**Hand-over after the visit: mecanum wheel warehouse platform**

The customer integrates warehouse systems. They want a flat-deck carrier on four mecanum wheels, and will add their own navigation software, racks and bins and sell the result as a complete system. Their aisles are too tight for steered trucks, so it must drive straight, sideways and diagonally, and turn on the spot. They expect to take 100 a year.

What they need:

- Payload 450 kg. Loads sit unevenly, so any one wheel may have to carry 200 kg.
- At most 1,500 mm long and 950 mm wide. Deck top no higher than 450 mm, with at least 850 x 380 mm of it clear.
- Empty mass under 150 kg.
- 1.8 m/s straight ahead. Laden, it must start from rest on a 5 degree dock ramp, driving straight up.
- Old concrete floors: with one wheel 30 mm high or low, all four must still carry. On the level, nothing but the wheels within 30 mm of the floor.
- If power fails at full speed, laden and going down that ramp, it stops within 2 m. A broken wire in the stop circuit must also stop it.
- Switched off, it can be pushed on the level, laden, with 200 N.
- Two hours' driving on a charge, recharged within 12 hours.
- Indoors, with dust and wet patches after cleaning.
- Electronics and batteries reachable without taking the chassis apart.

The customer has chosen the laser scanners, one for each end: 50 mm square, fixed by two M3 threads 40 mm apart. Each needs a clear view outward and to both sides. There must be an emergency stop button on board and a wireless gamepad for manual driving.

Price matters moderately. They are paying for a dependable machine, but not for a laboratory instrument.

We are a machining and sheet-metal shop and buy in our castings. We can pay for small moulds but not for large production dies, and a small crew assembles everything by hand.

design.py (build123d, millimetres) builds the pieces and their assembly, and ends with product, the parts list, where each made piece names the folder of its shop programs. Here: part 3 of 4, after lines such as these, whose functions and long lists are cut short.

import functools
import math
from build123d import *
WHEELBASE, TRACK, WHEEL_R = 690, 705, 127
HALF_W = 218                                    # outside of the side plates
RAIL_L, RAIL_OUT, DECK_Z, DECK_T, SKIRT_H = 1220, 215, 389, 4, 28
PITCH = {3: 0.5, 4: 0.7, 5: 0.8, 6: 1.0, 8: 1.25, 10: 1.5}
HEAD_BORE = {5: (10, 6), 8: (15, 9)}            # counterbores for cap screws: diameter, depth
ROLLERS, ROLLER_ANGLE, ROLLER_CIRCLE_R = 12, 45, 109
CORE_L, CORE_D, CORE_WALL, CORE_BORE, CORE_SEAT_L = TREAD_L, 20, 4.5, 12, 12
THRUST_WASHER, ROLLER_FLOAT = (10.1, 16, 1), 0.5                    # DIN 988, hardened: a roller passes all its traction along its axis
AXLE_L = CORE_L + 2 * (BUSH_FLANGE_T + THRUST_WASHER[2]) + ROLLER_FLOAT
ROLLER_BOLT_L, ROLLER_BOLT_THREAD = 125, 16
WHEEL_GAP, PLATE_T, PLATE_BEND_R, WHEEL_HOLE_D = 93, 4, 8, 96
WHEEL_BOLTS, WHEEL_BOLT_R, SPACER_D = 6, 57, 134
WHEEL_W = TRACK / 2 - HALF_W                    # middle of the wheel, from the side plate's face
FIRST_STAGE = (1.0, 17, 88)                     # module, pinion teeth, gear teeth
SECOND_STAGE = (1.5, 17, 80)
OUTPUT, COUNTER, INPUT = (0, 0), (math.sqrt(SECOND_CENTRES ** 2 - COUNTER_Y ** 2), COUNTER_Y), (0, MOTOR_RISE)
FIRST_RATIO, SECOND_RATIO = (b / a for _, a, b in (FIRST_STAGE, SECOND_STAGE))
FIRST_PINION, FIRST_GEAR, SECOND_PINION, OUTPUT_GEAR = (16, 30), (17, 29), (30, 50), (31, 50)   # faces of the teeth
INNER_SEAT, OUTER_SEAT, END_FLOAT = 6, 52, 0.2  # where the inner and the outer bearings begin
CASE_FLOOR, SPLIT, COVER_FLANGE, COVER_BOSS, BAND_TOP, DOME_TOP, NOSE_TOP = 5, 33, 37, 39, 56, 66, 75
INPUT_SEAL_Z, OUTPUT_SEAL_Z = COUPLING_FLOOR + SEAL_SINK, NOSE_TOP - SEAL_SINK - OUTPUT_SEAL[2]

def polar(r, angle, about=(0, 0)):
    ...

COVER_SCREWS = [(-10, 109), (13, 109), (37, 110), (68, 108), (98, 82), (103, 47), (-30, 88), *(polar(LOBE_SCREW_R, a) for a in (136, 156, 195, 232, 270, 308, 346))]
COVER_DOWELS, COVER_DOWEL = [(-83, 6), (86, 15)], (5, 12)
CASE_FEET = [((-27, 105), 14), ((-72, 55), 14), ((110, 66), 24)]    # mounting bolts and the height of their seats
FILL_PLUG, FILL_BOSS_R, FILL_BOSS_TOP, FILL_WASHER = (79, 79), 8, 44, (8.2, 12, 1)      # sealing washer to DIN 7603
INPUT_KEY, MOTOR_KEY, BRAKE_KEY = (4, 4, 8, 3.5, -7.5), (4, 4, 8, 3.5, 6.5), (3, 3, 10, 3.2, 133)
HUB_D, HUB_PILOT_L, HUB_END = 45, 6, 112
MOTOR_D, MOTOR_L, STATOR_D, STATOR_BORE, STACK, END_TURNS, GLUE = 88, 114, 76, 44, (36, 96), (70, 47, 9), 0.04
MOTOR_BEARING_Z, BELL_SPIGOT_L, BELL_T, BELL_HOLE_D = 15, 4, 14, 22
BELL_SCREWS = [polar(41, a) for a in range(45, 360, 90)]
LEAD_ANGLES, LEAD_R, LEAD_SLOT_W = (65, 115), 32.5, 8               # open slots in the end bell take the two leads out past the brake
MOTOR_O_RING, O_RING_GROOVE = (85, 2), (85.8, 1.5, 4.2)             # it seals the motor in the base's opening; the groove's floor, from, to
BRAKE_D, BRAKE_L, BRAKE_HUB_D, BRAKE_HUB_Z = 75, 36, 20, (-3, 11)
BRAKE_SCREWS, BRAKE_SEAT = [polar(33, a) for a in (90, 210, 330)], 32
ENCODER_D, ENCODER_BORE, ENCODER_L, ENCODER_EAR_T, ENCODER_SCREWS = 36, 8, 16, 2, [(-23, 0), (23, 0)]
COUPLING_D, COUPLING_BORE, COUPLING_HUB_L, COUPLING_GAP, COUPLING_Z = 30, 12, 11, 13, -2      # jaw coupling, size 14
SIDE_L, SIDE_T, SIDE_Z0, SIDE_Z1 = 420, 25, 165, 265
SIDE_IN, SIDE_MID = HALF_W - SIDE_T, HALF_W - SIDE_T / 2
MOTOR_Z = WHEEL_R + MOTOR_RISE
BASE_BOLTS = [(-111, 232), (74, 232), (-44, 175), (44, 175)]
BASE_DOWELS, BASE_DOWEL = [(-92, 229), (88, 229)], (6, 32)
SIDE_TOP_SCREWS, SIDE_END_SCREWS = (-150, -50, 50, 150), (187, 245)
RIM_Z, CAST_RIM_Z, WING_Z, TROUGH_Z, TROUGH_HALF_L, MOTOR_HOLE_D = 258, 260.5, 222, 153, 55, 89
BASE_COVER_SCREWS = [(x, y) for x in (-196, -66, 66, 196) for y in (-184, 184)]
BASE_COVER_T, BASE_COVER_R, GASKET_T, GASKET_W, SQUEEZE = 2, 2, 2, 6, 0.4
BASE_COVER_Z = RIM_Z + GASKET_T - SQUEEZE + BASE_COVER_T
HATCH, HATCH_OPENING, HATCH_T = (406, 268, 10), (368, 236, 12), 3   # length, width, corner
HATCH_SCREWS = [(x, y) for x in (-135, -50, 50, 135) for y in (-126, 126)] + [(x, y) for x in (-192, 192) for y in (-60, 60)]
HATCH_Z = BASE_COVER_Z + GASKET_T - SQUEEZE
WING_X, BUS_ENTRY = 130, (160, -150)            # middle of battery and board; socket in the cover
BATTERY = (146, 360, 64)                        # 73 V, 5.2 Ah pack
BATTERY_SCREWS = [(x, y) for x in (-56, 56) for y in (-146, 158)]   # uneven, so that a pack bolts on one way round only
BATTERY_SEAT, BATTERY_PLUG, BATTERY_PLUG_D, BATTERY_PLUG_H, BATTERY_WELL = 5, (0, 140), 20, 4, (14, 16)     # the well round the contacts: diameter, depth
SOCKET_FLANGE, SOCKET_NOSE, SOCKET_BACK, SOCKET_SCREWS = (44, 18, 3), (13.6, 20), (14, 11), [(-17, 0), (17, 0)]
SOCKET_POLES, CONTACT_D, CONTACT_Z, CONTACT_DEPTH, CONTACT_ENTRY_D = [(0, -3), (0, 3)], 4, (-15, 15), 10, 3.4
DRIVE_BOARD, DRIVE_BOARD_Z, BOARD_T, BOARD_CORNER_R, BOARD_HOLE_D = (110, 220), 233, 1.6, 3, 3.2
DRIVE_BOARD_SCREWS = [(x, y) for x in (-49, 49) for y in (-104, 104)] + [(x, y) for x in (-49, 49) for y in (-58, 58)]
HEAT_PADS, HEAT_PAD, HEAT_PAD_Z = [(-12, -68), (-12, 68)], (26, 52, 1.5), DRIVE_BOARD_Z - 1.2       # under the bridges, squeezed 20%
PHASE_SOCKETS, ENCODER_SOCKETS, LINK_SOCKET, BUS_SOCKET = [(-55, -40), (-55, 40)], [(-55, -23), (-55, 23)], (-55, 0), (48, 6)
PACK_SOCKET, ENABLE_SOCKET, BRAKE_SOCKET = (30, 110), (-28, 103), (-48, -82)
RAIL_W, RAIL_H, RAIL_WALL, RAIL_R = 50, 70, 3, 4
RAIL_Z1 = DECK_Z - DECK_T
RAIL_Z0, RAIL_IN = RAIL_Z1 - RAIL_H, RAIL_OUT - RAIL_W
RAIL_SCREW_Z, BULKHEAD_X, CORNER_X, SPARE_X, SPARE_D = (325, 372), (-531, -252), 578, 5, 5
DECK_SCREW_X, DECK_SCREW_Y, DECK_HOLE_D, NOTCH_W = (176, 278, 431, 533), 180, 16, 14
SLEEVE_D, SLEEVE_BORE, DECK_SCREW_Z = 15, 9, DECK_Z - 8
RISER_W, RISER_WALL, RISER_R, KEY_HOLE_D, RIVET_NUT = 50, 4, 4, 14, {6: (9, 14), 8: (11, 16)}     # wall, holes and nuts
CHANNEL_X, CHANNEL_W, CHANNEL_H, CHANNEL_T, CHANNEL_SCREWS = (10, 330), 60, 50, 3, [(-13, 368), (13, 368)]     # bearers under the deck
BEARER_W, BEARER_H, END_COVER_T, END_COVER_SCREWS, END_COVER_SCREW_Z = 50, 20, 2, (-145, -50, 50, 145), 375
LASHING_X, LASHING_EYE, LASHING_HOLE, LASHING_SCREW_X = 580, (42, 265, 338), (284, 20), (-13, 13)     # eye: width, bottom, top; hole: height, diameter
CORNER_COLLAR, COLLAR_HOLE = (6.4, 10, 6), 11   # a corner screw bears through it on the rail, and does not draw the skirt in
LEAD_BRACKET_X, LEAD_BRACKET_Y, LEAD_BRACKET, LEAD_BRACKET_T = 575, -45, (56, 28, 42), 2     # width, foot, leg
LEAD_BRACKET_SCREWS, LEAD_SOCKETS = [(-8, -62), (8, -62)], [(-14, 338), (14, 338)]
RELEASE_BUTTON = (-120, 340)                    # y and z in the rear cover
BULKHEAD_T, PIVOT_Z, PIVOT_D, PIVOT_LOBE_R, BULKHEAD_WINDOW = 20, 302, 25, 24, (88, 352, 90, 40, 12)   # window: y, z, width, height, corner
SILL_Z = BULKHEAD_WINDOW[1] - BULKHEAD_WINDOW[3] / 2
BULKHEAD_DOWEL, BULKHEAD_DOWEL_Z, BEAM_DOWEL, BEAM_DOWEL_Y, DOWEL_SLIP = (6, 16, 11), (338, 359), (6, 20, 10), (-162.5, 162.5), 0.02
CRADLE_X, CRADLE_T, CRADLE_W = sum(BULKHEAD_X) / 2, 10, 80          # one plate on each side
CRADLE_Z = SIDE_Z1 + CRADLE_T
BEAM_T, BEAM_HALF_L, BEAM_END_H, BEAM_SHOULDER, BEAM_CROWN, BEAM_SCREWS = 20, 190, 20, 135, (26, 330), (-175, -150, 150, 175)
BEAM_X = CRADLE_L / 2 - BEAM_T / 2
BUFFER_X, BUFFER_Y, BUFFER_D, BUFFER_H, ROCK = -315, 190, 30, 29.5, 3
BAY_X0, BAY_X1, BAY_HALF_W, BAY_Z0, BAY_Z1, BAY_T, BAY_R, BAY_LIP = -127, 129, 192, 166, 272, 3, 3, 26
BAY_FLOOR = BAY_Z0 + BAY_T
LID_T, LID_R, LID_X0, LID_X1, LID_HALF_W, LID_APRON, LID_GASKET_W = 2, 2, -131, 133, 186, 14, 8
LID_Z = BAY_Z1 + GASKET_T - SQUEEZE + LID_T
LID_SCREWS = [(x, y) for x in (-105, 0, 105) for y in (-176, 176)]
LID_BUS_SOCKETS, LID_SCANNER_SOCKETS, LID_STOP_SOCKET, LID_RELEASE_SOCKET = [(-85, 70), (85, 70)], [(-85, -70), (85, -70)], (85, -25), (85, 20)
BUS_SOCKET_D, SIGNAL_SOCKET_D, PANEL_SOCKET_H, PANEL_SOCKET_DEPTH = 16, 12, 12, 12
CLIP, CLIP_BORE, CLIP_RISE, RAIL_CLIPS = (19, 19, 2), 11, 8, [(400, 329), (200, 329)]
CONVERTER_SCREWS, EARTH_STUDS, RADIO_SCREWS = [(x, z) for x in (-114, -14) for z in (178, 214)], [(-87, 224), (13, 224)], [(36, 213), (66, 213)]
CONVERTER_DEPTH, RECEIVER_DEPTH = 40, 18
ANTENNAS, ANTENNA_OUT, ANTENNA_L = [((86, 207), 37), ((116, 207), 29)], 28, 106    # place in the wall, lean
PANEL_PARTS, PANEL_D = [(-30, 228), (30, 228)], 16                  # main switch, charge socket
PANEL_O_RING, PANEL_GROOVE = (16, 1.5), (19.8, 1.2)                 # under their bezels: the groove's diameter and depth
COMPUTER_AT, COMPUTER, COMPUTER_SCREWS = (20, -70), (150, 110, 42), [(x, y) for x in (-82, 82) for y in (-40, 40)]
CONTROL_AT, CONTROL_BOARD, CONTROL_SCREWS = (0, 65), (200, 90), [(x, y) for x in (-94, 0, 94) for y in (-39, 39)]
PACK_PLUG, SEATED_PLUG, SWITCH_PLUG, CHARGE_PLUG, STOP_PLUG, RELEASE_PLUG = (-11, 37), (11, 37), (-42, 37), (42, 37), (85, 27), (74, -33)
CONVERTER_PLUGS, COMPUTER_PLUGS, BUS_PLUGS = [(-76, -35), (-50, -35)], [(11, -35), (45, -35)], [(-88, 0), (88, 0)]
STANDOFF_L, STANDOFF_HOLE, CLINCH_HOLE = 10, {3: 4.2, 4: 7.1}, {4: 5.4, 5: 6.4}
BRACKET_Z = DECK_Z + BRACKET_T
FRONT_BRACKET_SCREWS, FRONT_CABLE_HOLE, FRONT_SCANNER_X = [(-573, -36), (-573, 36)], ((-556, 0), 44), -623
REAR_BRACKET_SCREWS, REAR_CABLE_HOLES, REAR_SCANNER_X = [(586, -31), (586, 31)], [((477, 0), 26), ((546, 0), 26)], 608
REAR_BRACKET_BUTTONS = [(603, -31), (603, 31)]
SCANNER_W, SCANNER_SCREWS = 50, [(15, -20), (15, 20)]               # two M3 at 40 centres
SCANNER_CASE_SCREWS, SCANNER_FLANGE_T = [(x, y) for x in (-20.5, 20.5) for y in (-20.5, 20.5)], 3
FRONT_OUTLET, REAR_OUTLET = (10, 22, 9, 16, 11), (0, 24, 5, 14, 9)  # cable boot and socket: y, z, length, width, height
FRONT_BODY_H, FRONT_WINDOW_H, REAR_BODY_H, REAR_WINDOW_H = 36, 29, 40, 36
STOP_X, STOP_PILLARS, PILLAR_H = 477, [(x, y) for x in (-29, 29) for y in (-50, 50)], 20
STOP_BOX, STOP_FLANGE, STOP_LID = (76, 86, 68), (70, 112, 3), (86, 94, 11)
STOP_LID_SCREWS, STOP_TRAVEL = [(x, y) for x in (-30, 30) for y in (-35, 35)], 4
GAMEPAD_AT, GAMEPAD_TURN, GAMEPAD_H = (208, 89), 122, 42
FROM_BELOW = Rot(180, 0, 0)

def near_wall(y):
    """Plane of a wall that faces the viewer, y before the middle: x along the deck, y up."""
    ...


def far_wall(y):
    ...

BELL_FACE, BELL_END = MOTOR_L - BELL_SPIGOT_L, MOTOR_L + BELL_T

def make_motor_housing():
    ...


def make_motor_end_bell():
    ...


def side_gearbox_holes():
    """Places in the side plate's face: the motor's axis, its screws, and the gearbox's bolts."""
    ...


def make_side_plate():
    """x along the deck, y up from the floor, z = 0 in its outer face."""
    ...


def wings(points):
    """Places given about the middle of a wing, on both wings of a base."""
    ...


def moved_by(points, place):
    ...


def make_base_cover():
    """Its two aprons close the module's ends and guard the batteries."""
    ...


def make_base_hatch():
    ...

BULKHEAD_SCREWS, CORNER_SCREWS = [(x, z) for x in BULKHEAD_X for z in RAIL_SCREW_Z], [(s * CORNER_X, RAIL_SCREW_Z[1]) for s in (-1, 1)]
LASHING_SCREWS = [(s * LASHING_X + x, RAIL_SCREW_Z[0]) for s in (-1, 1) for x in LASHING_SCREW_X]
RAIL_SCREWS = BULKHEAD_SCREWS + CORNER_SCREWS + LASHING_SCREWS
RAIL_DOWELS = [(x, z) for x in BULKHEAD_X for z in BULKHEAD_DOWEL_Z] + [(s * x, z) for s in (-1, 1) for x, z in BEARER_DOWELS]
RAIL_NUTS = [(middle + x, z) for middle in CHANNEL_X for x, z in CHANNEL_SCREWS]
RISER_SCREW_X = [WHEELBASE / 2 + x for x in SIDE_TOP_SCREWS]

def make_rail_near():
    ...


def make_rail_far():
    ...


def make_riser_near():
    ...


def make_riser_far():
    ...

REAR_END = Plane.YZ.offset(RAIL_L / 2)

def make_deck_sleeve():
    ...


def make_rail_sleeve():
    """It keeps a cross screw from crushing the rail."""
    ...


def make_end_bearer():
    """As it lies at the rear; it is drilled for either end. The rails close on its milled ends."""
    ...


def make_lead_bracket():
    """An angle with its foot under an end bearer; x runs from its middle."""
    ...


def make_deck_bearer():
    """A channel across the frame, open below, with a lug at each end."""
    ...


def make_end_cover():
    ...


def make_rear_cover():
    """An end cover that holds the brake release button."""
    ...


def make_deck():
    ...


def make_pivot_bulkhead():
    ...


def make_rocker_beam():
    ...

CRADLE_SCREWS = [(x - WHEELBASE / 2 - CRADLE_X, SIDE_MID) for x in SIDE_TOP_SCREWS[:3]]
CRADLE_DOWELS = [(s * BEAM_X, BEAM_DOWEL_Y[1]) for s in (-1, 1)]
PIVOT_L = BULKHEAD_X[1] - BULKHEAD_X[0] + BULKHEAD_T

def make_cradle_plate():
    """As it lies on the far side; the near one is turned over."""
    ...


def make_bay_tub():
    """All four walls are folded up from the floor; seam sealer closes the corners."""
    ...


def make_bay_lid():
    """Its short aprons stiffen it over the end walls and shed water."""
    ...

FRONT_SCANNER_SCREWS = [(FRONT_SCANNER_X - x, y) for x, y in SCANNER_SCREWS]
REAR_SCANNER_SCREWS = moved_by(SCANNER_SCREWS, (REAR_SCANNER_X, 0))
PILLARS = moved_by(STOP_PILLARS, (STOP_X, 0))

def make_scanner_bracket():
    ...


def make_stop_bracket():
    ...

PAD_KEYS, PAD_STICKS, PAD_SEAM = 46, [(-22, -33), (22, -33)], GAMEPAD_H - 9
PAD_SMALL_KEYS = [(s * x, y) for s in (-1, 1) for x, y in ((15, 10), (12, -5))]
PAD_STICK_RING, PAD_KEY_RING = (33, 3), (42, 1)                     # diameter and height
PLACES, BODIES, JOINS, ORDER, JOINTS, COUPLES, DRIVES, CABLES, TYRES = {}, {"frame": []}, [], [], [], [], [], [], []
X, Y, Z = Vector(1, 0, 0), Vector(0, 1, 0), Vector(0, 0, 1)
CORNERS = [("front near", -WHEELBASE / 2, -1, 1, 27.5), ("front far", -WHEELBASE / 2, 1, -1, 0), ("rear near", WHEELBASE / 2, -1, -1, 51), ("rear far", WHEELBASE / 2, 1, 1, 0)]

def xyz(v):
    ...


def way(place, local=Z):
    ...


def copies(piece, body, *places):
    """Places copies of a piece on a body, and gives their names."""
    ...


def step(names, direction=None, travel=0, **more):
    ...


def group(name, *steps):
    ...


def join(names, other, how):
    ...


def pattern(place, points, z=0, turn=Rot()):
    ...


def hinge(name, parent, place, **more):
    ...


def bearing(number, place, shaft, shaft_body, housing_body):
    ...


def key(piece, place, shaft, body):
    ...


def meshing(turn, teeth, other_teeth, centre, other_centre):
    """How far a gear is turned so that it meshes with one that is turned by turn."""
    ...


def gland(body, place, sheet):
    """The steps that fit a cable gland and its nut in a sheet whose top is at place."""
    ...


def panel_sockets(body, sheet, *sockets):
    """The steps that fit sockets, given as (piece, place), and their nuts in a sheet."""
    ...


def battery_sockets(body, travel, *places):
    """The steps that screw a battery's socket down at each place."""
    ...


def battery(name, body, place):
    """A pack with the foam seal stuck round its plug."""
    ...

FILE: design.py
def build_wheel(name, face, hand, turn):
    """The rollers are laid on the inner plate's tabs in a nest, and the outer plate closes on them and on the sleeves; no axle has to enter a gap.
    Six bolts through the sleeves hold the wheel to its hub."""
    body, axle = f"{name} wheel", face * Rot(0, 0, turn)
    middle, out = axle * Pos(0, 0, WHEEL_W), way(face)
    plate, bolts = "Wheel plate right" if hand > 0 else "Wheel plate left", [polar(WHEEL_BOLT_R, k * 360 / WHEEL_BOLTS) for k in range(WHEEL_BOLTS)]
    steps = [step(copies("Wheel hub", body, axle)),
             step(copies(plate, body, middle * FROM_BELOW * Pos(0, 0, WHEEL_GAP / 2)), out, 40),
             step(copies("Wheel spacer", body, middle), out, 40),
             step(copies("Spacer sleeve", body, *pattern(middle, bolts)), out, 100)]
    closing = [step(copies(plate, body, middle * Pos(0, 0, WHEEL_GAP / 2)), out, 30),
               step(copies("Wheel bolt", body, *pattern(middle, bolts, WHEEL_GAP / 2 + PLATE_T)), out, 115)]
    treads = []
    for k in range(ROLLERS):
        roller = f"{name} roller {k + 1}"
        place = middle * Rot(0, 0, k * 360 / ROLLERS) * Pos(ROLLER_CIRCLE_R, 0, 0) * Rot(-hand * ROLLER_ANGLE, 0, 0)
        along = way(place)
        core, tread = copies("Roller core", roller, place), copies("Roller tread", roller, place)
        bushes = copies("Roller bush", roller, place * Pos(0, 0, CORE_L / 2), place * FROM_BELOW * Pos(0, 0, CORE_L / 2))
        join(tread, core, "overmould")
        join(bushes, core, "press")
        spindle, washers = copies("Roller axle", body, place), copies("Thrust washer", body, *[end * Pos(0, 0, AXLE_L / 2 - THRUST_WASHER[2]) for end in (place, place * FROM_BELOW)])
        join(washers, spindle, "glue")      # flush with its ends, by retaining compound: roller, axle and washers are then one unit
        ready = group(roller, step(core), step(tread, along, 108), step(bushes[:1], along, 15), step(bushes[1:], -along, 15), step(spindle, along, 112),
                      step(washers[:1], along, 5), step(washers[1:], -along, 5))
        steps += [step(ready, way(place, X), 45)]
        closing += [step(copies("Roller bolt", body, place * Pos(0, 0, AXLE_L / 2 + PLATE_T)), along, ROLLER_BOLT_L + 8),
                    step(copies("Lock nut M5", body, place * FROM_BELOW * Pos(0, 0, AXLE_L / 2 + PLATE_T)), -along, 14)]
        hinge(roller, body, place)
        treads += tread
    TYRES.append([body, *treads])
    return group(body, *steps, *closing)


def build_drive(name, carrier, face, turn):
    """Motor and gearbox of one wheel; gives both as groups."""
    wheel, counter, rotor, out = f"{name} wheel", f"{name} countershaft", f"{name} rotor", way(face)
    counter_turn = meshing(turn, SECOND_STAGE[2], SECOND_STAGE[1], OUTPUT, COUNTER)
    input_turn = meshing(counter_turn, FIRST_STAGE[2], FIRST_STAGE[1], COUNTER, INPUT)
    output_at, counter_at, input_at = (face * Pos(*p) * Rot(0, 0, a) for p, a in ((OUTPUT, turn), (COUNTER, counter_turn), (INPUT, input_turn)))
    inner, outer = Pos(0, 0, INNER_SEAT), Pos(0, 0, OUTER_SEAT)

    case, cover = copies("Gear case", carrier, face), copies("Gear cover", carrier, face)
    pinion, countershaft, shaft = copies("Input shaft", rotor, input_at), copies("Countershaft", counter, counter_at), copies("Output shaft", wheel, output_at)
    first_gear, output_gear = copies("First gear", counter, counter_at), copies("Output gear", wheel, output_at)
    seals = copies("Input seal", carrier, face * Pos(*INPUT, INPUT_SEAL_Z)), copies("Output seal", carrier, face * Pos(0, 0, OUTPUT_SEAL_Z))
    dowels = copies("Cover dowel", carrier, *pattern(face, COVER_DOWELS, SPLIT - 7))
    driven_hub = copies("Coupling hub", rotor, input_at * Pos(0, 0, COUPLING_Z))
    back_bearing, wheel_bearing = bearing("NJ204", output_at * inner, shaft, wheel, carrier), bearing("NJ205", output_at * outer, shaft, wheel, carrier)
    for names, other, how in ((first_gear, countershaft, "press"), (output_gear, shaft, "press"), (seals[0] + dowels + back_bearing[1:], case, "press"),
                              (seals[1] + wheel_bearing[1:], cover, "press"), (driven_hub, pinion, "press")):
        join(names, other, how)
    counter_set = group(counter, step(countershaft), step(key("Key 6x12", counter_at, countershaft, counter), way(counter_at, X), 10), step(first_gear, -out, 30),
                        step(bearing("6002", counter_at * inner, countershaft, counter, carrier), -out, 15), step(bearing("6002", counter_at * outer, countershaft, counter, carrier), out, 15))
    output_set = group(f"{name} output shaft", step(shaft), step(key("Key 8x16", output_at, shaft, wheel), way(output_at, X), 10), step(output_gear, out, 110),
                       step(copies("Support ring", wheel, output_at * Pos(0, 0, OUTPUT_GEAR[1])), out, 92), step(back_bearing, -out, 20), step(wheel_bearing, out, 90))
    input_set = group(f"{name} input shaft", step(pinion),
                      step(bearing("6001", input_at * inner, pinion, rotor, carrier), -out, 30), step(bearing("6001", input_at * outer, pinion, rotor, carrier), out, 15))
    # Each shaft takes its gear and both bearings on the press, with its other end on the anvil. Gears and bearings then overlap,
    # so the three shafts are meshed from the side in a nest, and lowered into the warmed case together
    toward = lambda a, b: (b.position - a.position).normalized()
    gears = group(f"{name} gears", step(output_set), step(counter_set, toward(output_at, counter_at), 40), step(input_set, toward(counter_at, input_at), 20))
    gearbox = group(f"{name} gearbox", step(case), step(dowels, out, 12), step(gears, out, 50), step(cover, out, 110),
                    step(copies("Fill washer", carrier, face * Pos(*FILL_PLUG, FILL_BOSS_TOP)), out, 35),
                    step(copies("Screw M4x16", carrier, *pattern(face, COVER_SCREWS, COVER_BOSS)) + copies("Fill plug", carrier, face * Pos(*FILL_PLUG, FILL_BOSS_TOP + FILL_WASHER[2])), out, 50),
                    step(seals[1], out, 75), step(seals[0], -out, 22),
                    step(key("Key 4x8", input_at, pinion, rotor), path=[xyz(way(input_at, X) * 3), xyz(-out * 15)]),
                    step(driven_hub, -out, 15),
                    step(key("Key 6x22", output_at, shaft, wheel), way(output_at, X), 12))

    motor_at = face * Pos(*INPUT, -SIDE_T) * Rot(0, 180, 0)
    shaft_at = input_at * Pos(0, 0, -SIDE_T) * FROM_BELOW
    housing, stator, bell = (copies(piece, carrier, motor_at) for piece in ("Motor housing", "Stator", "Motor end bell"))
    motor_shaft, magnets = copies("Motor shaft", rotor, shaft_at), copies("Rotor", rotor, shaft_at)
    brake, brake_hub = copies("Brake", carrier, motor_at * Pos(0, 0, BELL_END)), copies("Brake hub", rotor, shaft_at * Pos(0, 0, BELL_END))
    encoder, disc = copies("Encoder", carrier, motor_at * Pos(0, 0, BELL_END + BRAKE_L)), copies("Encoder disc", rotor, shaft_at * Pos(0, 0, BELL_END + BRAKE_L))
    coupling_middle = COUPLING_Z - COUPLING_HUB_L - COUPLING_GAP / 2
    driving_hub = copies("Coupling motor hub", rotor, input_at * Pos(0, 0, 2 * coupling_middle - COUPLING_Z) * FROM_BELOW)
    for names, other, how in ((stator, housing, "glue"), (magnets, motor_shaft, "glue"), (disc, motor_shaft, "glue"), (driving_hub + brake_hub, motor_shaft, "press")):
        join(names, other, how)
    rotor_set = group(rotor, step(motor_shaft), step(magnets, -out, 145),
                      step(bearing("6002", shaft_at * Pos(0, 0, MOTOR_BEARING_Z), motor_shaft, rotor, carrier), out, 28),
                      step(bearing("6001", shaft_at * Pos(0, 0, BELL_FACE), motor_shaft, rotor, carrier), -out, 70))
    motor = group(f"{name} motor", step(housing), step(copies("Motor O-ring", carrier, motor_at * Pos(0, 0, sum(O_RING_GROOVE[1:]) / 2)), out, 12),
                  step(stator, -out, 92), step(rotor_set, -out, 118), step(bell, -out, 70),
                  step(copies("Screw M3x20", carrier, *pattern(motor_at, BELL_SCREWS, BELL_END)), -out, 24),
                  step(key("Key 3x10", shaft_at, motor_shaft, rotor), way(shaft_at, X), 8),
                  step(brake + brake_hub, -out, 55),
                  step(copies("Screw M4x40", carrier, *pattern(motor_at, BRAKE_SCREWS, BELL_END + BRAKE_SEAT)), -out, 48),
                  step(encoder + disc, -out, 16),
                  step(copies("Screw M3x8", carrier, *pattern(motor_at, ENCODER_SCREWS, BELL_END + BRAKE_L + ENCODER_EAR_T)), -out, 26),
                  step(key("Key 4x8", shaft_at * Pos(0, 0, MOTOR_KEY[4] - INPUT_KEY[4]), motor_shaft, rotor), path=[xyz(way(shaft_at, X) * 3), xyz(out * 20)]),
                  step(driving_hub, out, 20),
                  step(copies("Coupling spider", rotor, input_at * Pos(0, 0, coupling_middle)), out, 15))

    across = Rot(-90, 0, 0)
    for body, place in ((wheel, output_at), (counter, counter_at), (rotor, input_at)):
        hinge(body, carrier, Pos(place.position) * across)
    COUPLES.append({"follows": counter, "drive": wheel, "ratio": -SECOND_RATIO, "between": countershaft + output_gear})
    COUPLES.append({"follows": rotor, "drive": counter, "ratio": -FIRST_RATIO, "between": pinion + first_gear})
    # The motor gives 1.9 N m up to 4000 rpm and 4.3 N m up to 3000, through 24.36:1 at 96%.
    # Four wheels then pull 1385 N; laden, rolling, a 5 degree ramp and 1 m/s2 together ask 1245 N.
    # Sideways the rollers' bushes take about 350 N more: 1 m/s2 on the level, or the ramp at a steady speed.
    # The four brakes, 2 N m each when slipping, give 1535 N. They stop 585 kg from 2.2 m/s in 0.85 m on the level (320 J a brake) and in 1.2 m down the ramp (455 J).
    # Going down it diagonally two brakes take 520 J each, and with one brake lost the other three take 670 J each in 1.75 m: a third of their 2000 J.
    DRIVES.append({"joint": wheel, "by": stator + magnets, "rated": 44, "peak": 100, "speed": 985, "brake": True})
    return motor, gearbox


def cable(d, colour, *points):
    """points: (body, place, direction)."""
    CABLES.append({"d": d, "finish": f"{colour} rubber", "through": [[body, xyz(p), xyz(Vector(v).normalized())] for body, p, v in points]})

def wire_module(body, x, inward):
    top = DRIVE_BOARD_Z + BOARD_T
    edge, back, brake_end = WING_X - DRIVE_BOARD[0] / 2, DRIVE_BOARD_Z + SOCKET_BACK[1], SIDE_IN - BELL_END - BRAKE_L
    for s in (1, -1):
        wing = lambda u, v, z: (x + s * (WING_X + u), s * v, z)
        for (_, dx), colour in zip(SOCKET_POLES, ("red", "black")):
            cable(4, colour, (body, wing(CONTACT_D / 2, BATTERY_PLUG[1] + dx, back + 2.5), s * X), (body, wing(PACK_SOCKET[0] + dx, BATTERY_PLUG[1] - 20, top + 5), -s * Y),
                  (body, wing(PACK_SOCKET[0] + dx, PACK_SOCKET[1] - 2, top + 4), -s * Y))
        cable(2.5, "grey", (body, wing(1 - SOCKET_BACK[0] / 2, BATTERY_PLUG[1], back - 2), -s * X), (body, wing(ENABLE_SOCKET[0], ENABLE_SOCKET[1] + 14, top + 14), -s * Y), (body, wing(*ENABLE_SOCKET, top + 2), -Z))
        u, v = polar(BRAKE_D / 2, 35)
        cable(3, "blue", (body, (x + s * u, -s * (brake_end + 20), MOTOR_Z + v), (s * u, 0, v)), (body, (x + s * 48, -s * (brake_end + 30), top + 9), (s, -s, 0.7)),
              (body, (x + s * 68, s * (BRAKE_SOCKET[1] + 8), top + 17), s * X), (body, wing(*BRAKE_SOCKET, top + 2), -Z))
        for side in (-1, 1):
            ends = ((polar(LEAD_R, LEAD_ANGLES[0]), STACK[1] + END_TURNS[2]), (polar(BRAKE_D / 2 + 3.5, LEAD_ANGLES[0]), BELL_END))
            cable(6, "orange", *[(body, (x + s * u, side * (SIDE_IN - z), MOTOR_Z + v), -side * Y) for (u, v), z in ends],
                  (body, (x + s * 45, side * PHASE_SOCKETS[1][1], top + 7), (s, 0, -0.15)), (body, (x + s * (edge + 2), side * PHASE_SOCKETS[1][1], top + 4), s * X))
            cable(3, "grey", (body, (x + s * 7, side * (brake_end - ENCODER_L + 5), MOTOR_Z + ENCODER_D / 2 + 1), s * X),
                  (body, (x + s * 45, side * ENCODER_SOCKETS[1][1], top + 2.5), s * X), (body, (x + s * (edge + 2), side * ENCODER_SOCKETS[1][1], top + 2.5), s * X))
    cable(4, "grey", (body, (x - edge - 2, 0, top + 2.5), X), (body, (x, 0, top + 9), X), (body, (x + edge + 2, 0, top + 2.5), X))
    inner = lambda u, v, z: (x + inward * u, inward * v, z)
    cable(4, "grey", (body, inner(*BUS_ENTRY, BASE_COVER_Z - PANEL_SOCKET_DEPTH), -Z), (body, inner(BUS_ENTRY[0] + 6, BUS_ENTRY[1] + 20, top + 3), inward * Y),
          (body, inner(WING_X + BUS_SOCKET[0], -85, top + 12), inward * Y), (body, inner(WING_X + BUS_SOCKET[0], -16, top + 17), inward * Y), (body, inner(WING_X + BUS_SOCKET[0], BUS_SOCKET[1], top + 2), -Z))


def build_module(body, x, corners, inward):
    """A base with its two drives, boards, batteries, cover and hatch."""
    middle = Pos(x, 0, 0) * Rot(0, 0, 0 if inward > 0 else 180)
    base = copies("Base housing", body, middle)
    steps, wheels = [step(base)], []
    for name, _, side, hand, turn in corners:
        floor = Pos(x, 0, 0) * (near_wall(HALF_W) if side < 0 else far_wall(HALF_W)).location
        face, out = floor * Pos(0, WHEEL_R), side * Y
        motor, gearbox = build_drive(name, body, face, turn)
        dowels = copies("Base dowel", body, *pattern(floor, BASE_DOWELS, -SIDE_T - 12))
        join(dowels, base, "press")
        plate = group(f"{name} side", step(copies("Side plate", body, floor)), step(motor, -out, 25),
                      step(copies("Screw M5x30", body, *pattern(floor, side_gearbox_holes()[1], -HEAD_BORE[5][1])), out, 40))
        steps += [step(dowels, out, 15), step(plate, out, 190), step(copies("Screw M8x30", body, *pattern(floor, BASE_BOLTS, -HEAD_BORE[8][1])), out, 42), step(gearbox, out, 30),
                  step([n for p, top in CASE_FEET for n in copies(f"Screw M8x{top + 16}", body, face * Pos(*p, top))], out, 70)]
        wheels += [step(build_wheel(name, face, hand, turn), out, 65), step(copies("Wheel washer", f"{name} wheel", face * Pos(0, 0, HUB_END)), out, 85),
                   step(copies("Wheel nut", f"{name} wheel", face * Pos(0, 0, HUB_END + 3)), out, 80)]
    wire_module(body, x, inward)
    both = [middle * Rot(0, 0, a) * Pos(WING_X, 0, 0) for a in (0, 180)]
    pads = copies("Heat pad", body, *pattern(middle, wings(HEAT_PADS), HEAT_PAD_Z))
    join(pads, base, "glue")            # by their tacky face
    cover, nuts = copies("Base cover", body, middle), copies("Clinch nut M4", body, *pattern(middle, HATCH_SCREWS, BASE_COVER_Z - BASE_COVER_T, FROM_BELOW))
    hatch, gasket = copies("Base hatch", body, middle * Pos(0, 0, HATCH_Z)), copies("Hatch gasket", body, middle * Pos(0, 0, BASE_COVER_Z))
    join(nuts, cover, "press")
    join(gasket, cover, "glue")
    steps += [step(pads, Z, 35), step(copies("Drive board", body, *[p * Pos(0, 0, DRIVE_BOARD_Z) for p in both]), Z, 35),
              step(copies("Screw M3x6", body, *pattern(middle, wings(DRIVE_BOARD_SCREWS), DRIVE_BOARD_Z + BOARD_T)), Z, 40),
              *battery_sockets(body, 50, *[p * Pos(*BATTERY_PLUG, DRIVE_BOARD_Z) for p in both]),
              *[step(battery(f"{body} battery {k}", body, p * Pos(0, 0, WING_Z)), -Z, 80) for k, p in enumerate(both, 1)],
              step(copies("Battery screw", body, *pattern(middle, wings(BATTERY_SCREWS), WING_Z - BATTERY[2] + BATTERY_SEAT, FROM_BELOW)), -Z, 85),
              step(copies("Base gasket", body, middle * Pos(0, 0, RIM_Z)), Z, 15),
              step(group(f"{body} cover", step(cover), step(nuts, -Z, 8), step(gasket, Z, 8), *panel_sockets(body, BASE_COVER_T, ("Bus socket", middle * Pos(*BUS_ENTRY, BASE_COVER_Z)))), Z, 105),
              step(copies("Button screw M4x12", body, *pattern(middle, BASE_COVER_SCREWS, BASE_COVER_Z)), Z, 18),
              step(hatch, Z, 20), step(copies("Button screw M4x12", body, *pattern(middle, HATCH_SCREWS, HATCH_Z + HATCH_T)), Z, 18)]
    return steps, wheels


def build_rocker():
    """The cradle on the front module: two plates, squared by the dowelled beams before they are screwed down."""
    body, middle = "rocker", Pos(CRADLE_X, 0, 0)
    steps, screws = [], []
    for s, place in ((-1, Pos(0, 0, CRADLE_Z) * FROM_BELOW), (1, Pos(0, 0, SIDE_Z1))):
        plate, dowels = copies("Cradle plate", body, middle * place), copies("Beam dowel", body, *pattern(middle, [(x, s * y) for x, y in CRADLE_DOWELS], CRADLE_Z - BEAM_DOWEL[2]))
        join(dowels, plate, "press")
        steps += [step(group(f"cradle plate {plate[0][-1]}", step(plate), step(dowels, Z, 15)), Z, 15)]
        screws += copies("Screw M8x25", body, *pattern(middle, [(x, s * y) for x, y in CRADLE_SCREWS], CRADLE_Z))
    for s in (-1, 1):
        place = Plane((CRADLE_X + s * BEAM_X, 0, 0), x_dir=(0, s, 0), z_dir=(s, 0, 0)).location
        beam, bush = copies("Rocker beam", body, place), copies("Pivot bush", body, place * Pos(0, PIVOT_Z, BEAM_T / 2))
        join(bush, beam, "press")
        steps += [step(group(f"rocker beam {beam[0][-1]}", step(beam), step(bush, s * X, 25)), Z, 15),
                  step(copies("Screw M8x30", body, *pattern(middle, [(s * BEAM_X, y) for y in BEAM_SCREWS], CRADLE_Z + BEAM_END_H)), Z, 40)]
    spare = [(SIDE_TOP_SCREWS[-1] - WHEELBASE / 2, s * SIDE_MID) for s in (-1, 1)]
    steps += [step(screws, Z, 30), step(copies("Blanking screw", body, *pattern(Pos(), spare, SIDE_Z1 + 1)), Z, 14),
              step(copies("Buffer", body, *pattern(Pos(), [(BUFFER_X, -BUFFER_Y), (BUFFER_X, BUFFER_Y)], CRADLE_Z)), Z, 15)]
    # It follows an uneven floor, so that all four wheels carry
    JOINTS.insert(0, {"name": body, "type": "hinge", "on": "frame", "moves": body, "at": [CRADLE_X, 0, PIVOT_Z], "axis": [1, 0, 0], "range": [-ROCK, ROCK], "holds_by": "load"})
    return steps


def build_bay():
    """Risers and electronics bay on the rear module. For service its six plugs are pulled, and the bay drops out on its four ear screws."""
    body, steps, here = "frame", [], Pos()
    for s, piece in ((-1, "Riser near"), (1, "Riser far")):
        riser, nuts = copies(piece, body, here), copies("Rivet nut M8", body, *pattern(here, [(x, s * DECK_SCREW_Y) for x in DECK_SCREW_X], RAIL_Z0))
        join(nuts, riser, "crimp")
        steps += [step(group(piece, step(riser), step(nuts, Z, 20)), Z, 15),
                  step(copies("Screw M8x20", body, *pattern(here, [(x, s * SIDE_MID) for x in RISER_SCREW_X], SIDE_Z1 + RISER_WALL)), Z, 70)]
    near, far, top = near_wall(BAY_HALF_W).location, far_wall(BAY_HALF_W).location, BAY_Z0 + STANDOFF_L
    computer_screws, board_screws = moved_by(COMPUTER_SCREWS, COMPUTER_AT), moved_by(CONTROL_SCREWS, CONTROL_AT)
    tub = copies("Bay tub", body, here)
    floor_nuts, lip_nuts = copies("Clinch nut M5", body, *pattern(here, BATTERY_SCREWS, BAY_FLOOR)), copies("Clinch nut M4", body, *pattern(here, LID_SCREWS, BAY_Z1 - BAY_T, FROM_BELOW))
    standoffs = copies("Standoff M4", body, *pattern(here, computer_screws, BAY_Z0)) + copies("Standoff M3", body, *pattern(here, board_screws + moved_by(SOCKET_SCREWS, BATTERY_PLUG), BAY_Z0))
    join(floor_nuts + lip_nuts + standoffs, tub, "press")
    panel = [(-x, z) for x, z in PANEL_PARTS]
    bay = group("bay", step(tub), step(floor_nuts, Z, 8), *[step(lip_nuts[k::2], path=[[0, 0, -8], [0, -s * BAY_LIP, 0], [0, 0, 30]]) for k, s in enumerate((-1, 1))], step(standoffs, -Z, 14),
                step(copies("Screw M5x12", body, *pattern(near, EARTH_STUDS)), -Y, 16),
                step(copies("Lock nut M5", body, *pattern(near, EARTH_STUDS, -BAY_T, FROM_BELOW)), path=[[0, 14, 0], [0, 32, 10], [0, 0, 90]]),
                step(copies("Converter", body, near * Pos(0, 0, -BAY_T)) + copies("Gamepad receiver", body, near * Pos(0, 0, -BAY_T)), path=[[0, 30, 0], [0, 0, 110]]),
                step(copies("Countersunk screw M3x10", body, *pattern(near, CONVERTER_SCREWS)) + copies("Screw M3x8", body, *pattern(near, RADIO_SCREWS)), -Y, 16),
                step(copies("Panel O-ring", body, *pattern(far, panel, PANEL_GROOVE[1] / 2)), Y, 5),
                step(copies("Main switch", body, far * Pos(*panel[0])) + copies("Charge socket", body, far * Pos(*panel[1])), Y, 34),
                step(copies("Panel nut", body, *pattern(far, panel, -BAY_T, FROM_BELOW)), -Y, 30),
                step(copies("Computer", body, Pos(*COMPUTER_AT, top)) + copies("Controller board", body, Pos(*CONTROL_AT, top)), Z, 100),
                step(copies("Screw M4x8", body, *pattern(here, computer_screws, top + 2)) + copies("Screw M3x8", body, *pattern(here, board_screws, top + BOARD_T)), Z, 105),
                *battery_sockets(body, 120, Pos(*BATTERY_PLUG, top)))
    sockets = [("Bus socket", p) for p in LID_BUS_SOCKETS] + [("Scanner socket", p) for p in LID_SCANNER_SOCKETS] + [("Stop socket", LID_STOP_SOCKET), ("Release socket", LID_RELEASE_SOCKET)]
    lid = group("bay lid", step(copies("Bay lid", body, here)), *panel_sockets(body, LID_T, *[(piece, Pos(*p, LID_Z)) for piece, p in sockets]))
    ears = Plane((BAY_X1 + BAY_R, 0, 0), x_dir=(0, -1, 0), z_dir=(-1, 0, 0)).location
    return steps + [step(bay, -X, 20), step(copies("Screw M8x16", body, *pattern(ears, [(s * SIDE_MID, z) for s in (-1, 1) for z in SIDE_END_SCREWS])), -X, 20),
                    step(copies("Antenna", body, *[near * Pos(*p) * Rot(0, 0, lean) for p, lean in ANTENNAS]), -Y, 20),
                    step(copies("Antenna nut", body, *pattern(near, [p for p, _ in ANTENNAS], -BAY_T, FROM_BELOW)), path=[[0, 10, 0], [0, 32, 25], [0, 0, 90]]),
                    step(battery("bay battery", body, Pos(0, 0, BAY_Z0)), -Z, 20),
                    step(copies("Bay battery screw", body, *pattern(here, BATTERY_SCREWS, BAY_Z0 - BATTERY[2] + BATTERY_SEAT, FROM_BELOW)), -Z, 75),
                    step(copies("Bay gasket", body, Pos(0, 0, BAY_Z1)), Z, 15), step(lid, Z, 20),
                    step(copies("Button screw M4x12", body, *pattern(here, LID_SCREWS, LID_Z)), Z, 18)]


def across(y, points, facing):
    """Places (x, z) on a rail's face at y, which point along +y or -y."""
    return pattern(Pos(0, y, 0) * Rot(90, 0, 0), points, 0, FROM_BELOW if facing > 0 else Rot())


def build_ladder():
    body, here = "frame", Pos()
    bulkheads = copies("Pivot bulkhead", body, *[Plane.YZ.offset(x).location for x in BULKHEAD_X])
    crossing = copies("Deck bearer", body, *[Pos(x, 0, 0) for x in CHANNEL_X])
    for k, member in enumerate(bulkheads + copies("End bearer", body, Rot(0, 0, 180), here)):
        near, far = (copies("Bulkhead dowel", body, *across(s * (RAIL_IN - BULKHEAD_DOWEL[2]), RAIL_DOWELS[2 * k:2 * k + 2], s)) for s in (-1, 1))
        join(near + far, [member], "press")
        crossing += group(f"cross member {k + 1}", step([member]), step(near, -Y, 15), step(far, Y, 15))
    steps = []
    for s, piece in ((-1, "Rail near"), (1, "Rail far")):
        rail, nuts = copies(piece, body, here), copies("Rivet nut M6", body, *across(s * RAIL_IN, RAIL_NUTS, -s))
        join(nuts, rail, "crimp")
        wall = (near_wall if s < 0 else far_wall)(RAIL_OUT).location
        ready = group(piece, step(rail), step(nuts, -s * Y, 18), step(copies("Rail sleeve", body, *across(s * RAIL_IN, RAIL_SCREWS, s)), -s * Y, 50),
                      step(copies("Lashing eye", body, *pattern(wall, [(-LASHING_X, 0), (LASHING_X, 0)])), s * Y, 10),
                      step(copies("Screw M6x70", body, *across(s * (RAIL_OUT + PLATE_T), LASHING_SCREWS, s)), s * Y, 75),
                      step(copies("Lock nut M6", body, *across(s * RAIL_IN, LASHING_SCREWS, -s)), -s * Y, 24))
        steps += [step(ready), *[step([name], Y, 10) for name in crossing]] if s < 0 else [step(ready, Y, 10)]
        steps += [step(copies("Screw M6x70", body, *across(s * RAIL_OUT, BULKHEAD_SCREWS, s)), s * Y, 75),
                  step(copies("Bolt M6x16", body, *across(s * (RAIL_IN - CHANNEL_T), RAIL_NUTS, -s)), path=[[0, -20 * s, 0], [0, 0, -60]])]
    (inner_x, socket_z), (outer_x, _) = LEAD_SOCKETS
    for s, sockets in ((-1, [("Scanner socket", outer_x)]), (1, [("Scanner socket", outer_x), ("Stop socket", inner_x)])):
        middle = Pos(s * LEAD_BRACKET_X, 0, 0)
        ready = group(f"lead bracket {s:+}", step(copies("Lead bracket", body, middle)),
                      *panel_sockets(body, LEAD_BRACKET_T, *[(piece, middle * across(LEAD_BRACKET_Y, [(s * x, socket_z)], 1)[0]) for piece, x in sockets]))
        steps += [step(ready, -Z, 55), step(copies("Screw M5x12", body, *pattern(middle, LEAD_BRACKET_SCREWS, RAIL_Z1 - BEARER_H - LEAD_BRACKET_T, FROM_BELOW)), -Z, 60)]
    sill_clips = copies("Cable clip", body, *[Pos(x, LID_SCANNER_SOCKETS[0][1], SILL_Z) for x in BULKHEAD_X])
    rail_clips = copies("Cable clip", body, *across(-RAIL_IN, RAIL_CLIPS, 1))
    for clip, bulkhead in zip(sill_clips, bulkheads):
        join([clip], [bulkhead], "glue")
    join(rail_clips, ["Rail near-1"], "glue")
    return group("ladder", *steps, step(sill_clips, path=[[0, 0, 5], [22, 0, 0], [0, 0, 60]]), step(rail_clips, path=[[0, 5, 0], [0, 0, 60]]))


def build_deck():
    """The deck goes on bare, once the frame's leads are clipped and plugged in, and is held at its corners. Scanners and stop box follow on their brackets,
    and their short leads pass through it to the sockets below. With those three plugs pulled and ten screws out, brackets and deck lift off and can be laid aside."""
    body, here, half_turn = "frame", Pos(), Rot(0, 0, 180)
    ends, release = (half_turn * REAR_END.location, REAR_END.location), REAR_END.location * Pos(*RELEASE_BUTTON, END_COVER_T)
    covers = copies("End cover", body, ends[0]) + group("rear cover", step(copies("Rear cover", body, ends[1])), step(copies("Panel O-ring", body, release * Pos(0, 0, PANEL_GROOVE[1] / 2)), X, 5),
                                                        step(copies("Release button", body, release), X, 34), step(copies("Panel nut", body, release * Pos(0, 0, -END_COVER_T) * FROM_BELOW), -X, 30))
    steps = []
    for cover, end in zip(covers, ends):
        steps += [step([cover], way(end), 35), step(copies("Button screw M4x10", body, *pattern(end, [(y, END_COVER_SCREW_Z) for y in END_COVER_SCREWS], END_COVER_T)), way(end), 14)]
    deck, grommets = copies("Deck", body, here), copies("Deck grommet", body, *pattern(here, [p for p, _ in REAR_CABLE_HOLES], DECK_Z))
    join(grommets, deck, "snap")
    steps += [step(group("deck", step(deck), step(grommets, Z, 10)), Z, 40)]
    for s in (-1, 1):
        steps += [step(copies("Corner collar", body, *across(s * RAIL_OUT, CORNER_SCREWS, s)), s * Y, 10),
                  step(copies("Corner screw", body, *across(s * (RAIL_OUT + CORNER_COLLAR[2]), CORNER_SCREWS, s)), s * Y, 75)]
    for end, piece, place, screws, body_h, head_h, flange in (("Front", "Scanner bracket", Pos(FRONT_SCANNER_X, 0, BRACKET_Z) * half_turn, FRONT_SCANNER_SCREWS, FRONT_BODY_H, FRONT_WINDOW_H, 0),
                                                              ("Rear", "Stop bracket", Pos(REAR_SCANNER_X, 0, BRACKET_Z), REAR_SCANNER_SCREWS, REAR_BODY_H, REAR_WINDOW_H, SCANNER_FLANGE_T)):
        scanner = copies(f"{end} scanner", body, place) + copies(f"{end} scanner window", body, place * Pos(0, 0, body_h)) + copies(f"{end} scanner cap", body, place * Pos(0, 0, body_h + head_h))
        scanner += copies(f"{end} scanner screw", body, *pattern(place, SCANNER_CASE_SCREWS, body_h + flange))
        ready = group(piece, step(copies(piece, body, Pos(0, 0, DECK_Z))), step(scanner, Z, 10), step(copies("Screw M3x12", body, *pattern(here, screws, DECK_Z, FROM_BELOW)), -Z, 15))
        steps += [step(ready, Z, 10)]
    bolts = FRONT_BRACKET_SCREWS + REAR_BRACKET_SCREWS
    steps += [step(copies("Washer M5", body, *pattern(here, bolts, BRACKET_Z)), Z, 100),
              step(copies("Screw M5x30", body, *pattern(here, bolts, BRACKET_Z + 1)) + copies("Button screw M5x25", body, *pattern(here, REAR_BRACKET_BUTTONS, BRACKET_Z)), Z, 110)]
    foot = Pos(STOP_X, 0, BRACKET_Z + PILLAR_H)
    lid = foot * Pos(0, 0, STOP_BOX[2])
    button = lid * Pos(0, 0, STOP_LID[2] + 9)
    steps += [step(copies("Pillar", body, *pattern(here, PILLARS, BRACKET_Z)), Z, 10), step(group("stop box", step(copies("Stop box", body, foot)), *gland(body, foot * Pos(0, 0, STOP_FLANGE[2]), STOP_FLANGE[2])), Z, 10),
              step(copies("Button screw M4x8", body, *pattern(foot, STOP_PILLARS, STOP_FLANGE[2])), Z, 80),
              step(copies("Stop lid", body, lid) + copies("Stop button", "stop button", button), Z, 45),
              step(copies("Button screw M4x20", body, *pattern(lid, STOP_LID_SCREWS, STOP_LID[2])), Z, 24)]
    JOINTS.append({"name": "stop button", "type": "slide", "on": "frame", "moves": "stop button", "at": xyz(button.position), "axis": [0, 0, -1], "range": [0, STOP_TRAVEL], "holds_by": ["Stop lid-1", "Stop button-1"]})
    pad = Pos(*GAMEPAD_AT, DECK_Z) * Rot(0, 0, GAMEPAD_TURN)
    keys = pad * Pos(0, 0, GAMEPAD_H + PAD_KEY_RING[1])
    gamepad = copies("Gamepad", body, pad) + copies("Gamepad shell", body, pad) + copies("Gamepad stick", body, *pattern(pad, PAD_STICKS, GAMEPAD_H + PAD_STICK_RING[1]))
    gamepad += copies("Gamepad cross", body, keys * Pos(-PAD_KEYS, 0)) + copies("Gamepad key", body, *pattern(pad, PAD_SMALL_KEYS, GAMEPAD_H))
    for k, letter in enumerate("BYXA"):
        gamepad += copies(f"Gamepad button {letter}", body, keys * Pos(*polar(12, 90 * k, (PAD_KEYS, 0))))
    join(gamepad[:1], deck, "rests")
    return steps + [step(gamepad, Z, 10)]


# Supply rails
#   73 V traction, four of them: each pack (5.2 Ah, 21 A peak, 25 A fuse inside) feeds one drive board through its fixed socket and red and black 2.5 mm2 leads.
#     A pack's contacts are live only while its enable loop is closed, which the board does while the wake line or the charge line is high.
#     With the main switch off and no charger all four are dead, and a bleeder takes each board under 60 V in 4 s.
#   73 V accessory: the bay's pack, 1.6 A, whose loop is bridged in its socket, through the controller's 3 A fuse and the main switch to the converter.
#   73 V brake release, 0.75 A: from ahead of the main switch through a 1.5 A fuse, both poles of the release button, the bus and diodes to all four coils.
#     The converter cuts off under 69 V, which leaves the bay's pack 20 minutes of it; the charger feeds it too.
#   80 V charge, 3 A: from the socket through a 4 A fuse, then to each pack through a soft-start switch and a diode, so that the socket's pins are dead.
#     A switch closes only while its pack's seated loop is made: an empty battery socket has no charge voltage. Switched off, the five packs (26 Ah) fill in 9 h.
#   12 V, 8 A from the converter: controller, stop loop, wake line and computer, which feeds both scanners and the receiver.
#   12 V, 5 V and 3.3 V, 0.3 A in all, made on each drive board from its pack: gate drivers, encoders and logic.
# Each drive board has two three-phase bridges; an orange 3 x 1.5 mm2 lead (12 A peak) runs from each to one winding set of each motor of its base.
# It also opens the brake of one motor (73 V, 0.18 A) by a blue lead. Each encoder has a grey lead to both boards.
# CAN and the charge, wake, two stop and two release lines go by the bus cable to the inner board of each base, and by the link lead to the outer one,
# which is the same board with its bus socket left empty. The computer talks to the controller by RS-232. Receiver and computer each have an antenna.
# Each of the stop button's two closed contacts holds a force-guided relay, which puts 12 V on a stop line of its own. When either line falls, by the
# button, a break or a short to ground, its own two switches on each board cut the gate drivers' 12 V and the brake coil's 73 V, and the brakes close.
# The relays pull in again only on a reset, one after the other, while each board checks that none of these switches has failed closed.
# They also drop, and cannot be reset, while a charging plug is in (it bridges the socket's third pole to minus), the charge line is live or the release button is held.
# The brakes are open only while that button is held: stopped, switched off or with a dead board, the platform is then pushed with 160 N laden.
# In normal use the motors brake into the packs. If a pack refuses charge, its board lets go at 86 V and closes its brake, and the others follow over CAN.
# No pole is tied to the chassis. The bus cables' screens, in metal sockets, and a green lead from each to a stud in the bay bond both modules to the frame.
def wire_chassis():
    body, board_top = "frame", BAY_Z0 + STANDOFF_L + BOARD_T
    above, below = LID_Z + PANEL_SOCKET_H - 8, LID_Z - PANEL_SOCKET_DEPTH
    computer_top = BAY_Z0 + STANDOFF_L + COMPUTER[2]
    socket = lambda place, above=2: (body, (*moved_by([place], CONTROL_AT)[0], board_top + above), -Z)
    for s, module, (gx, gy), plug, (stud_x, stud_z) in zip((-1, 1), ("rocker", "frame"), LID_BUS_SOCKETS, BUS_PLUGS, EARTH_STUDS):
        x, y = s * (WHEELBASE / 2 - BUS_ENTRY[0]), -s * BUS_ENTRY[1]
        cable(6, "black", (module, (x, y, BASE_COVER_Z + 4), Z), (module, (x, y, BASE_COVER_Z + 32), Z), (body, ((x + gx) / 2, (y + gy) / 2, 362), (gx - x, gy - y, 0)),
              (body, (gx, gy, above + 28), -Z), (body, (gx, gy, above), -Z))
        cable(4, "grey", (body, (gx, gy, below), -Z), socket(plug))
        cable(3, "green", (body, (stud_x, 12 - BAY_HALF_W, stud_z), Y), (body, (stud_x + 14, -110, stud_z + 18), Y), (body, ((stud_x + gx) / 2 + 12, -10, stud_z + 28), Y), (body, (gx, gy - 13, BAY_Z1 - 3), Y))
    (inner_x, socket_z), (outer_x, _) = LEAD_SOCKETS
    plug_in = lambda x: [(body, (x, LEAD_BRACKET_Y + 50, socket_z), -Y), (body, (x, LEAD_BRACKET_Y + PANEL_SOCKET_H - 8, socket_z), -Y)]
    lead_on = lambda x: (body, (x, LEAD_BRACKET_Y - PANEL_SOCKET_DEPTH, socket_z), -Y)
    into_lid = lambda x, y: [(body, (x, y, above + 16), -Z), (body, (x, y, above), -Z)]
    (hx, _), _ = FRONT_CABLE_HOLE
    gx, gy = LID_SCANNER_SOCKETS[0]
    x, boot_y, boot_z, boot_l = -LEAD_BRACKET_X - outer_x, -FRONT_OUTLET[0], BRACKET_Z + FRONT_OUTLET[1], FRONT_OUTLET[2]
    for d in (-2.3, 2.3):
        cable(4.5, "black", (body, (FRONT_SCANNER_X + SCANNER_W / 2 + boot_l, boot_y + d, boot_z), X), (body, (hx - 16, boot_y + d, boot_z - 2), (1, 0, -0.3)), (body, (hx + 5, boot_y + d, DECK_Z), -Z),
              (body, (hx + 4, 25, socket_z + d), Y), (body, (hx - 14, 50, socket_z + d), -X), *[(body, (px, py, pz + d), v) for _, (px, py, pz), v in plug_in(x)])
    clips = [(body, (cx, gy, SILL_Z + CLIP_RISE), X) for cx in BULKHEAD_X]
    cable(6, "black", lead_on(x), (body, (x + 22, gy - 6, socket_z), X), clips[0], (body, (-450, -115, 322), (1, -1, -0.45)), (body, (BUFFER_X - 48, 5 - BUFFER_Y, CRADLE_Z + 17), X),
          (body, (BUFFER_X - 10, -125, 322), (0.5, 1, 0.4)), clips[1], (body, (gx - 45, gy, 335), X), *into_lid(gx, gy))
    cable(4.5, "black", (body, (gx, gy, below), -Z), (body, (COMPUTER_AT[0] - COMPUTER[0] / 2, gy, computer_top - 18), X))

    def along_rail(angle, x, y):
        u, v = polar(2.8, angle)
        return [*[(body, (cx, CLIP_RISE - RAIL_IN + u, z + v), -X) for cx, z in RAIL_CLIPS], (body, (x + 45, y - 40, 335 + v), (-1, 1, -0.1)), *into_lid(x, y)]
    (sx, _), _ = REAR_CABLE_HOLES[1]
    x = LEAD_BRACKET_X + outer_x
    cable(4.5, "black", (body, (REAR_SCANNER_X - SCANNER_W / 2 - REAR_OUTLET[2], 0, BRACKET_Z + REAR_OUTLET[1]), -X), (body, (sx + 2, 0, DECK_Z), -Z), (body, (sx + 2, 45, socket_z + 10), Y),
          (body, (x - 20, 75, socket_z), X), *plug_in(x))
    cable(4.5, "black", lead_on(x), (body, (x - 40, -95, socket_z - 6), (-1, -0.4, 0)), *along_rail(-60, *LID_SCANNER_SOCKETS[1]))
    cable(4.5, "black", (body, (*LID_SCANNER_SOCKETS[1], below), -Z), (body, (*LID_SCANNER_SOCKETS[1], computer_top), -Z))
    x = LEAD_BRACKET_X + inner_x
    cable(4.5, "yellow", (body, (STOP_X, 0, BRACKET_Z + PILLAR_H + STOP_BOX[2] - 38), -Z), (body, (STOP_X, 0, DECK_Z - 5), -Z), (body, (x - 35, 45, socket_z - 4), X), *plug_in(x))
    cable(4.5, "yellow", lead_on(x), (body, (x - 35, -90, socket_z + 2), (-1, -0.4, 0)), *along_rail(60, *LID_STOP_SOCKET))
    cable(4.5, "blue", (body, (RAIL_L / 2 + END_COVER_T - 28, *RELEASE_BUTTON), -X), *along_rail(180, *LID_RELEASE_SOCKET))
    gx, gy = LID_STOP_SOCKET
    cable(4, "yellow", (body, (gx, gy, below), -Z), (body, (gx + 14, gy + 30, 236), Y), (body, (gx + 14, 60, 232), Y), socket(STOP_PLUG))
    cable(4, "blue", (body, (*LID_RELEASE_SOCKET, below), -Z), socket(RELEASE_PLUG))
    wall, (switch_x, panel_z), (socket_x, _) = BAY_HALF_W - 28, *PANEL_PARTS
    for (x, y), dx, colour in zip(moved_by(SOCKET_POLES, BATTERY_PLUG), (2.5, -2.5), ("red", "black")):
        cable(2.5, colour, (body, (x, y, BAY_Z0 + STANDOFF_L + CONTACT_Z[1]), Z), (body, (x - 5 + dx, y - 19, 208 - dx), -Y), socket((PACK_PLUG[0] + dx, PACK_PLUG[1])))
    x, y = BATTERY_PLUG
    cable(2.5, "grey", (body, (x + 4, y, BAY_Z0 + STANDOFF_L + SOCKET_BACK[1]), Z), (body, (x + 8, y - 19, 205), -Y), socket(SEATED_PLUG))
    for x, plug in ((switch_x, SWITCH_PLUG), (socket_x, CHARGE_PLUG)):
        cable(4, "red", (body, (x, wall, panel_z), -Y), socket(plug, 14), socket(plug))
    converter_face = BAY_T + CONVERTER_DEPTH - BAY_HALF_W
    for plug, colour in zip(CONVERTER_PLUGS, ("black", "red")):
        x = plug[0] - 28
        cable(4, colour, (body, (x, converter_face, 200), Y), (body, (x, -40, 204), Y), (body, (plug[0], 0, 210), Y), socket(plug))
    computer_side = COMPUTER_AT[1] + COMPUTER[1] / 2
    for plug, colour in zip(COMPUTER_PLUGS, ("red", "grey")):
        cable(4, colour, (body, (plug[0], computer_side, 205), Y), socket(plug))
    receiver_face, ((radio_x, z), _), ((wifi_x, _), _) = BAY_T + RECEIVER_DEPTH - BAY_HALF_W, *ANTENNAS
    cable(2, "black", (body, (radio_x, 10 - BAY_HALF_W, z), Y), (body, (radio_x - 11, receiver_face + 16, z), -X), (body, (radio_x - 22, receiver_face, z), -Y))
    cable(2, "black", (body, (wifi_x, 10 - BAY_HALF_W, z), Y), (body, (wifi_x - 28, COMPUTER_AT[1] - COMPUTER[1] / 2, 200), Y))
    cable(3, "grey", (body, (45, receiver_face, 213), Y), (body, (40, COMPUTER_AT[1] - COMPUTER[1] / 2, 200), Y))


# Screws in tapped holes are set with thread locker. Liquid sealant lies in each gearbox's split, and between gearbox, side plate, motor and base.
# Each gearbox is filled for life with 0.32 l of synthetic oil, in which the first gear dips 5 mm; the fast shafts' bearings are sealed and greased
def build():
    front, front_wheels = build_module("rocker", -WHEELBASE / 2, CORNERS[:2], 1)
    front = group("front module", *front, *build_rocker())
    rear, rear_wheels = build_module("frame", WHEELBASE / 2, CORNERS[2:], -1)
    rear = group("rear module", *rear, *build_bay())
    ladder, body = build_ladder(), "frame"
    screws = [(x, s * DECK_SCREW_Y) for s in (-1, 1) for x in DECK_SCREW_X]
    steps = [step(rear), step(ladder, Z, 30), step(copies("Deck sleeve", body, *pattern(Pos(), screws, RAIL_Z0 + RAIL_WALL)), Z, 75),
             step(copies("Screw M8x80", body, *pattern(Pos(), screws, DECK_SCREW_Z)), Z, 92), step(front, -Z, 60),
             step(copies("Pivot pin", body, Plane.YZ.offset(CRADLE_X).location * Pos(0, PIVOT_Z)), -X, 305)]
    for s in (-1, 1):
        end = Plane((CRADLE_X + s * PIVOT_L / 2, 0, PIVOT_Z), z_dir=(s, 0, 0)).location
        steps += [step(copies("Pivot washer", body, end), s * X, 8), step(copies("Screw M10x20", body, end * Pos(0, 0, 2.5)), s * X, 22)]
    steps += front_wheels + rear_wheels + build_deck()
    ORDER.extend(steps)
    wire_chassis()


def placed(piece, shape):
    return [place * shape for place in PLACES[piece]]


def made(folder, material, finish, **more):
    return {"folder": folder, "material": material, "finish": finish, **more}


def threads(points, d, z0, z1, male=False, pitch=None):
    return [{"male": male, "d": d, "pitch": pitch or PITCH[d], "from": [x, y, z0], "to": [x, y, z1]} for x, y in points]


BAR, SHEET, GEAR_STEEL, WEAR_PLATE, BLACK_ANODISED = "aluminium 6061-T6", "aluminium 5052-H32", "case-hardening steel 16MnCr5", "wear steel 450 HB", "#3d3a38 aluminium"
MOTOR = "frameless brushless motor 76 x 60, two winding sets, 73 V 800 W, 1.5 kW peak"
ENCODER, COUPLING = "kit encoder 3.3 V with A, B, index and absolute angle, two outputs", "jaw coupling size 14, sintered steel hubs, keyed bores 12 with set screws"
BRAKE = "spring-applied brake 75 x 36, 2.5 N m holding and 2 N m slipping, 2000 J a stop, coil 72 V 13 W, keyed hub 10"
BACK_BEARING, WHEEL_BEARING = "cylindrical roller bearing NJ204 C3 20x47x14", "cylindrical roller bearing NJ205 C3 25x52x15"
PACK = "LiFePO4 battery pack 73 V 5.2 Ah with management board, protection, 25 A fuse, precharge, enable loop, seated loop, thermistor and keyed plug"

BATTERY_SOCKET = "floating blind-mate battery socket 100 V, two touch-proof 30 A sleeves, an enable loop and a seated loop"
FRONT_SCANNER, REAR_SCANNER = "laser scanner 270 degrees 20 m, 12 V 4 W", "laser scanner 240 degrees 4 m, 12 V 3 W"
STOP, GAMEPAD = "latching emergency stop switch 22 mm, two closed contacts, 24 V 3 A, in its lid", "wireless gamepad"

if __name__ == "__main__":
    build()
    assembly = Compound(children=[
        *placed("Deck", make_deck()),  # Deck
        *placed("End cover", make_end_cover()),  # End cover
        *placed("Rear cover", make_rear_cover()),  # Rear cover
        *placed("Base cover", make_base_cover()),  # Base cover
        *placed("Base hatch", make_base_hatch()),  # Base hatch
        *placed("Bay tub", make_bay_tub()),  # Bay tub
        *placed("Bay lid", make_bay_lid()),  # Bay lid
        *placed("Rail near", make_rail_near()),  # Rail near
        *placed("Rail far", make_rail_far()),  # Rail far
        *placed("Riser near", make_riser_near()),  # Riser near
        *placed("Riser far", make_riser_far()),  # Riser far
        *placed("Side plate", make_side_plate()),  # Side plate
        *placed("Pivot bulkhead", make_pivot_bulkhead()),  # Pivot bulkhead
        *placed("Rocker beam", make_rocker_beam()),  # Rocker beam
        *placed("Cradle plate", make_cradle_plate()),  # Cradle plate
        *placed("Deck bearer", make_deck_bearer()),  # Deck bearer
        *placed("Scanner bracket", make_scanner_bracket()),  # Scanner bracket
        *placed("Stop bracket", make_stop_bracket()),  # Stop bracket
        *placed("End bearer", make_end_bearer()),  # End bearer
        *placed("Lead bracket", make_lead_bracket()),  # Lead bracket
        *placed("Deck sleeve", make_deck_sleeve()),  # Deck sleeve
        *placed("Rail sleeve", make_rail_sleeve()),  # Rail sleeve
        *placed("Motor housing", make_motor_housing()),  # Motor housing
        *placed("Motor end bell", make_motor_end_bell()),  # Motor end bell
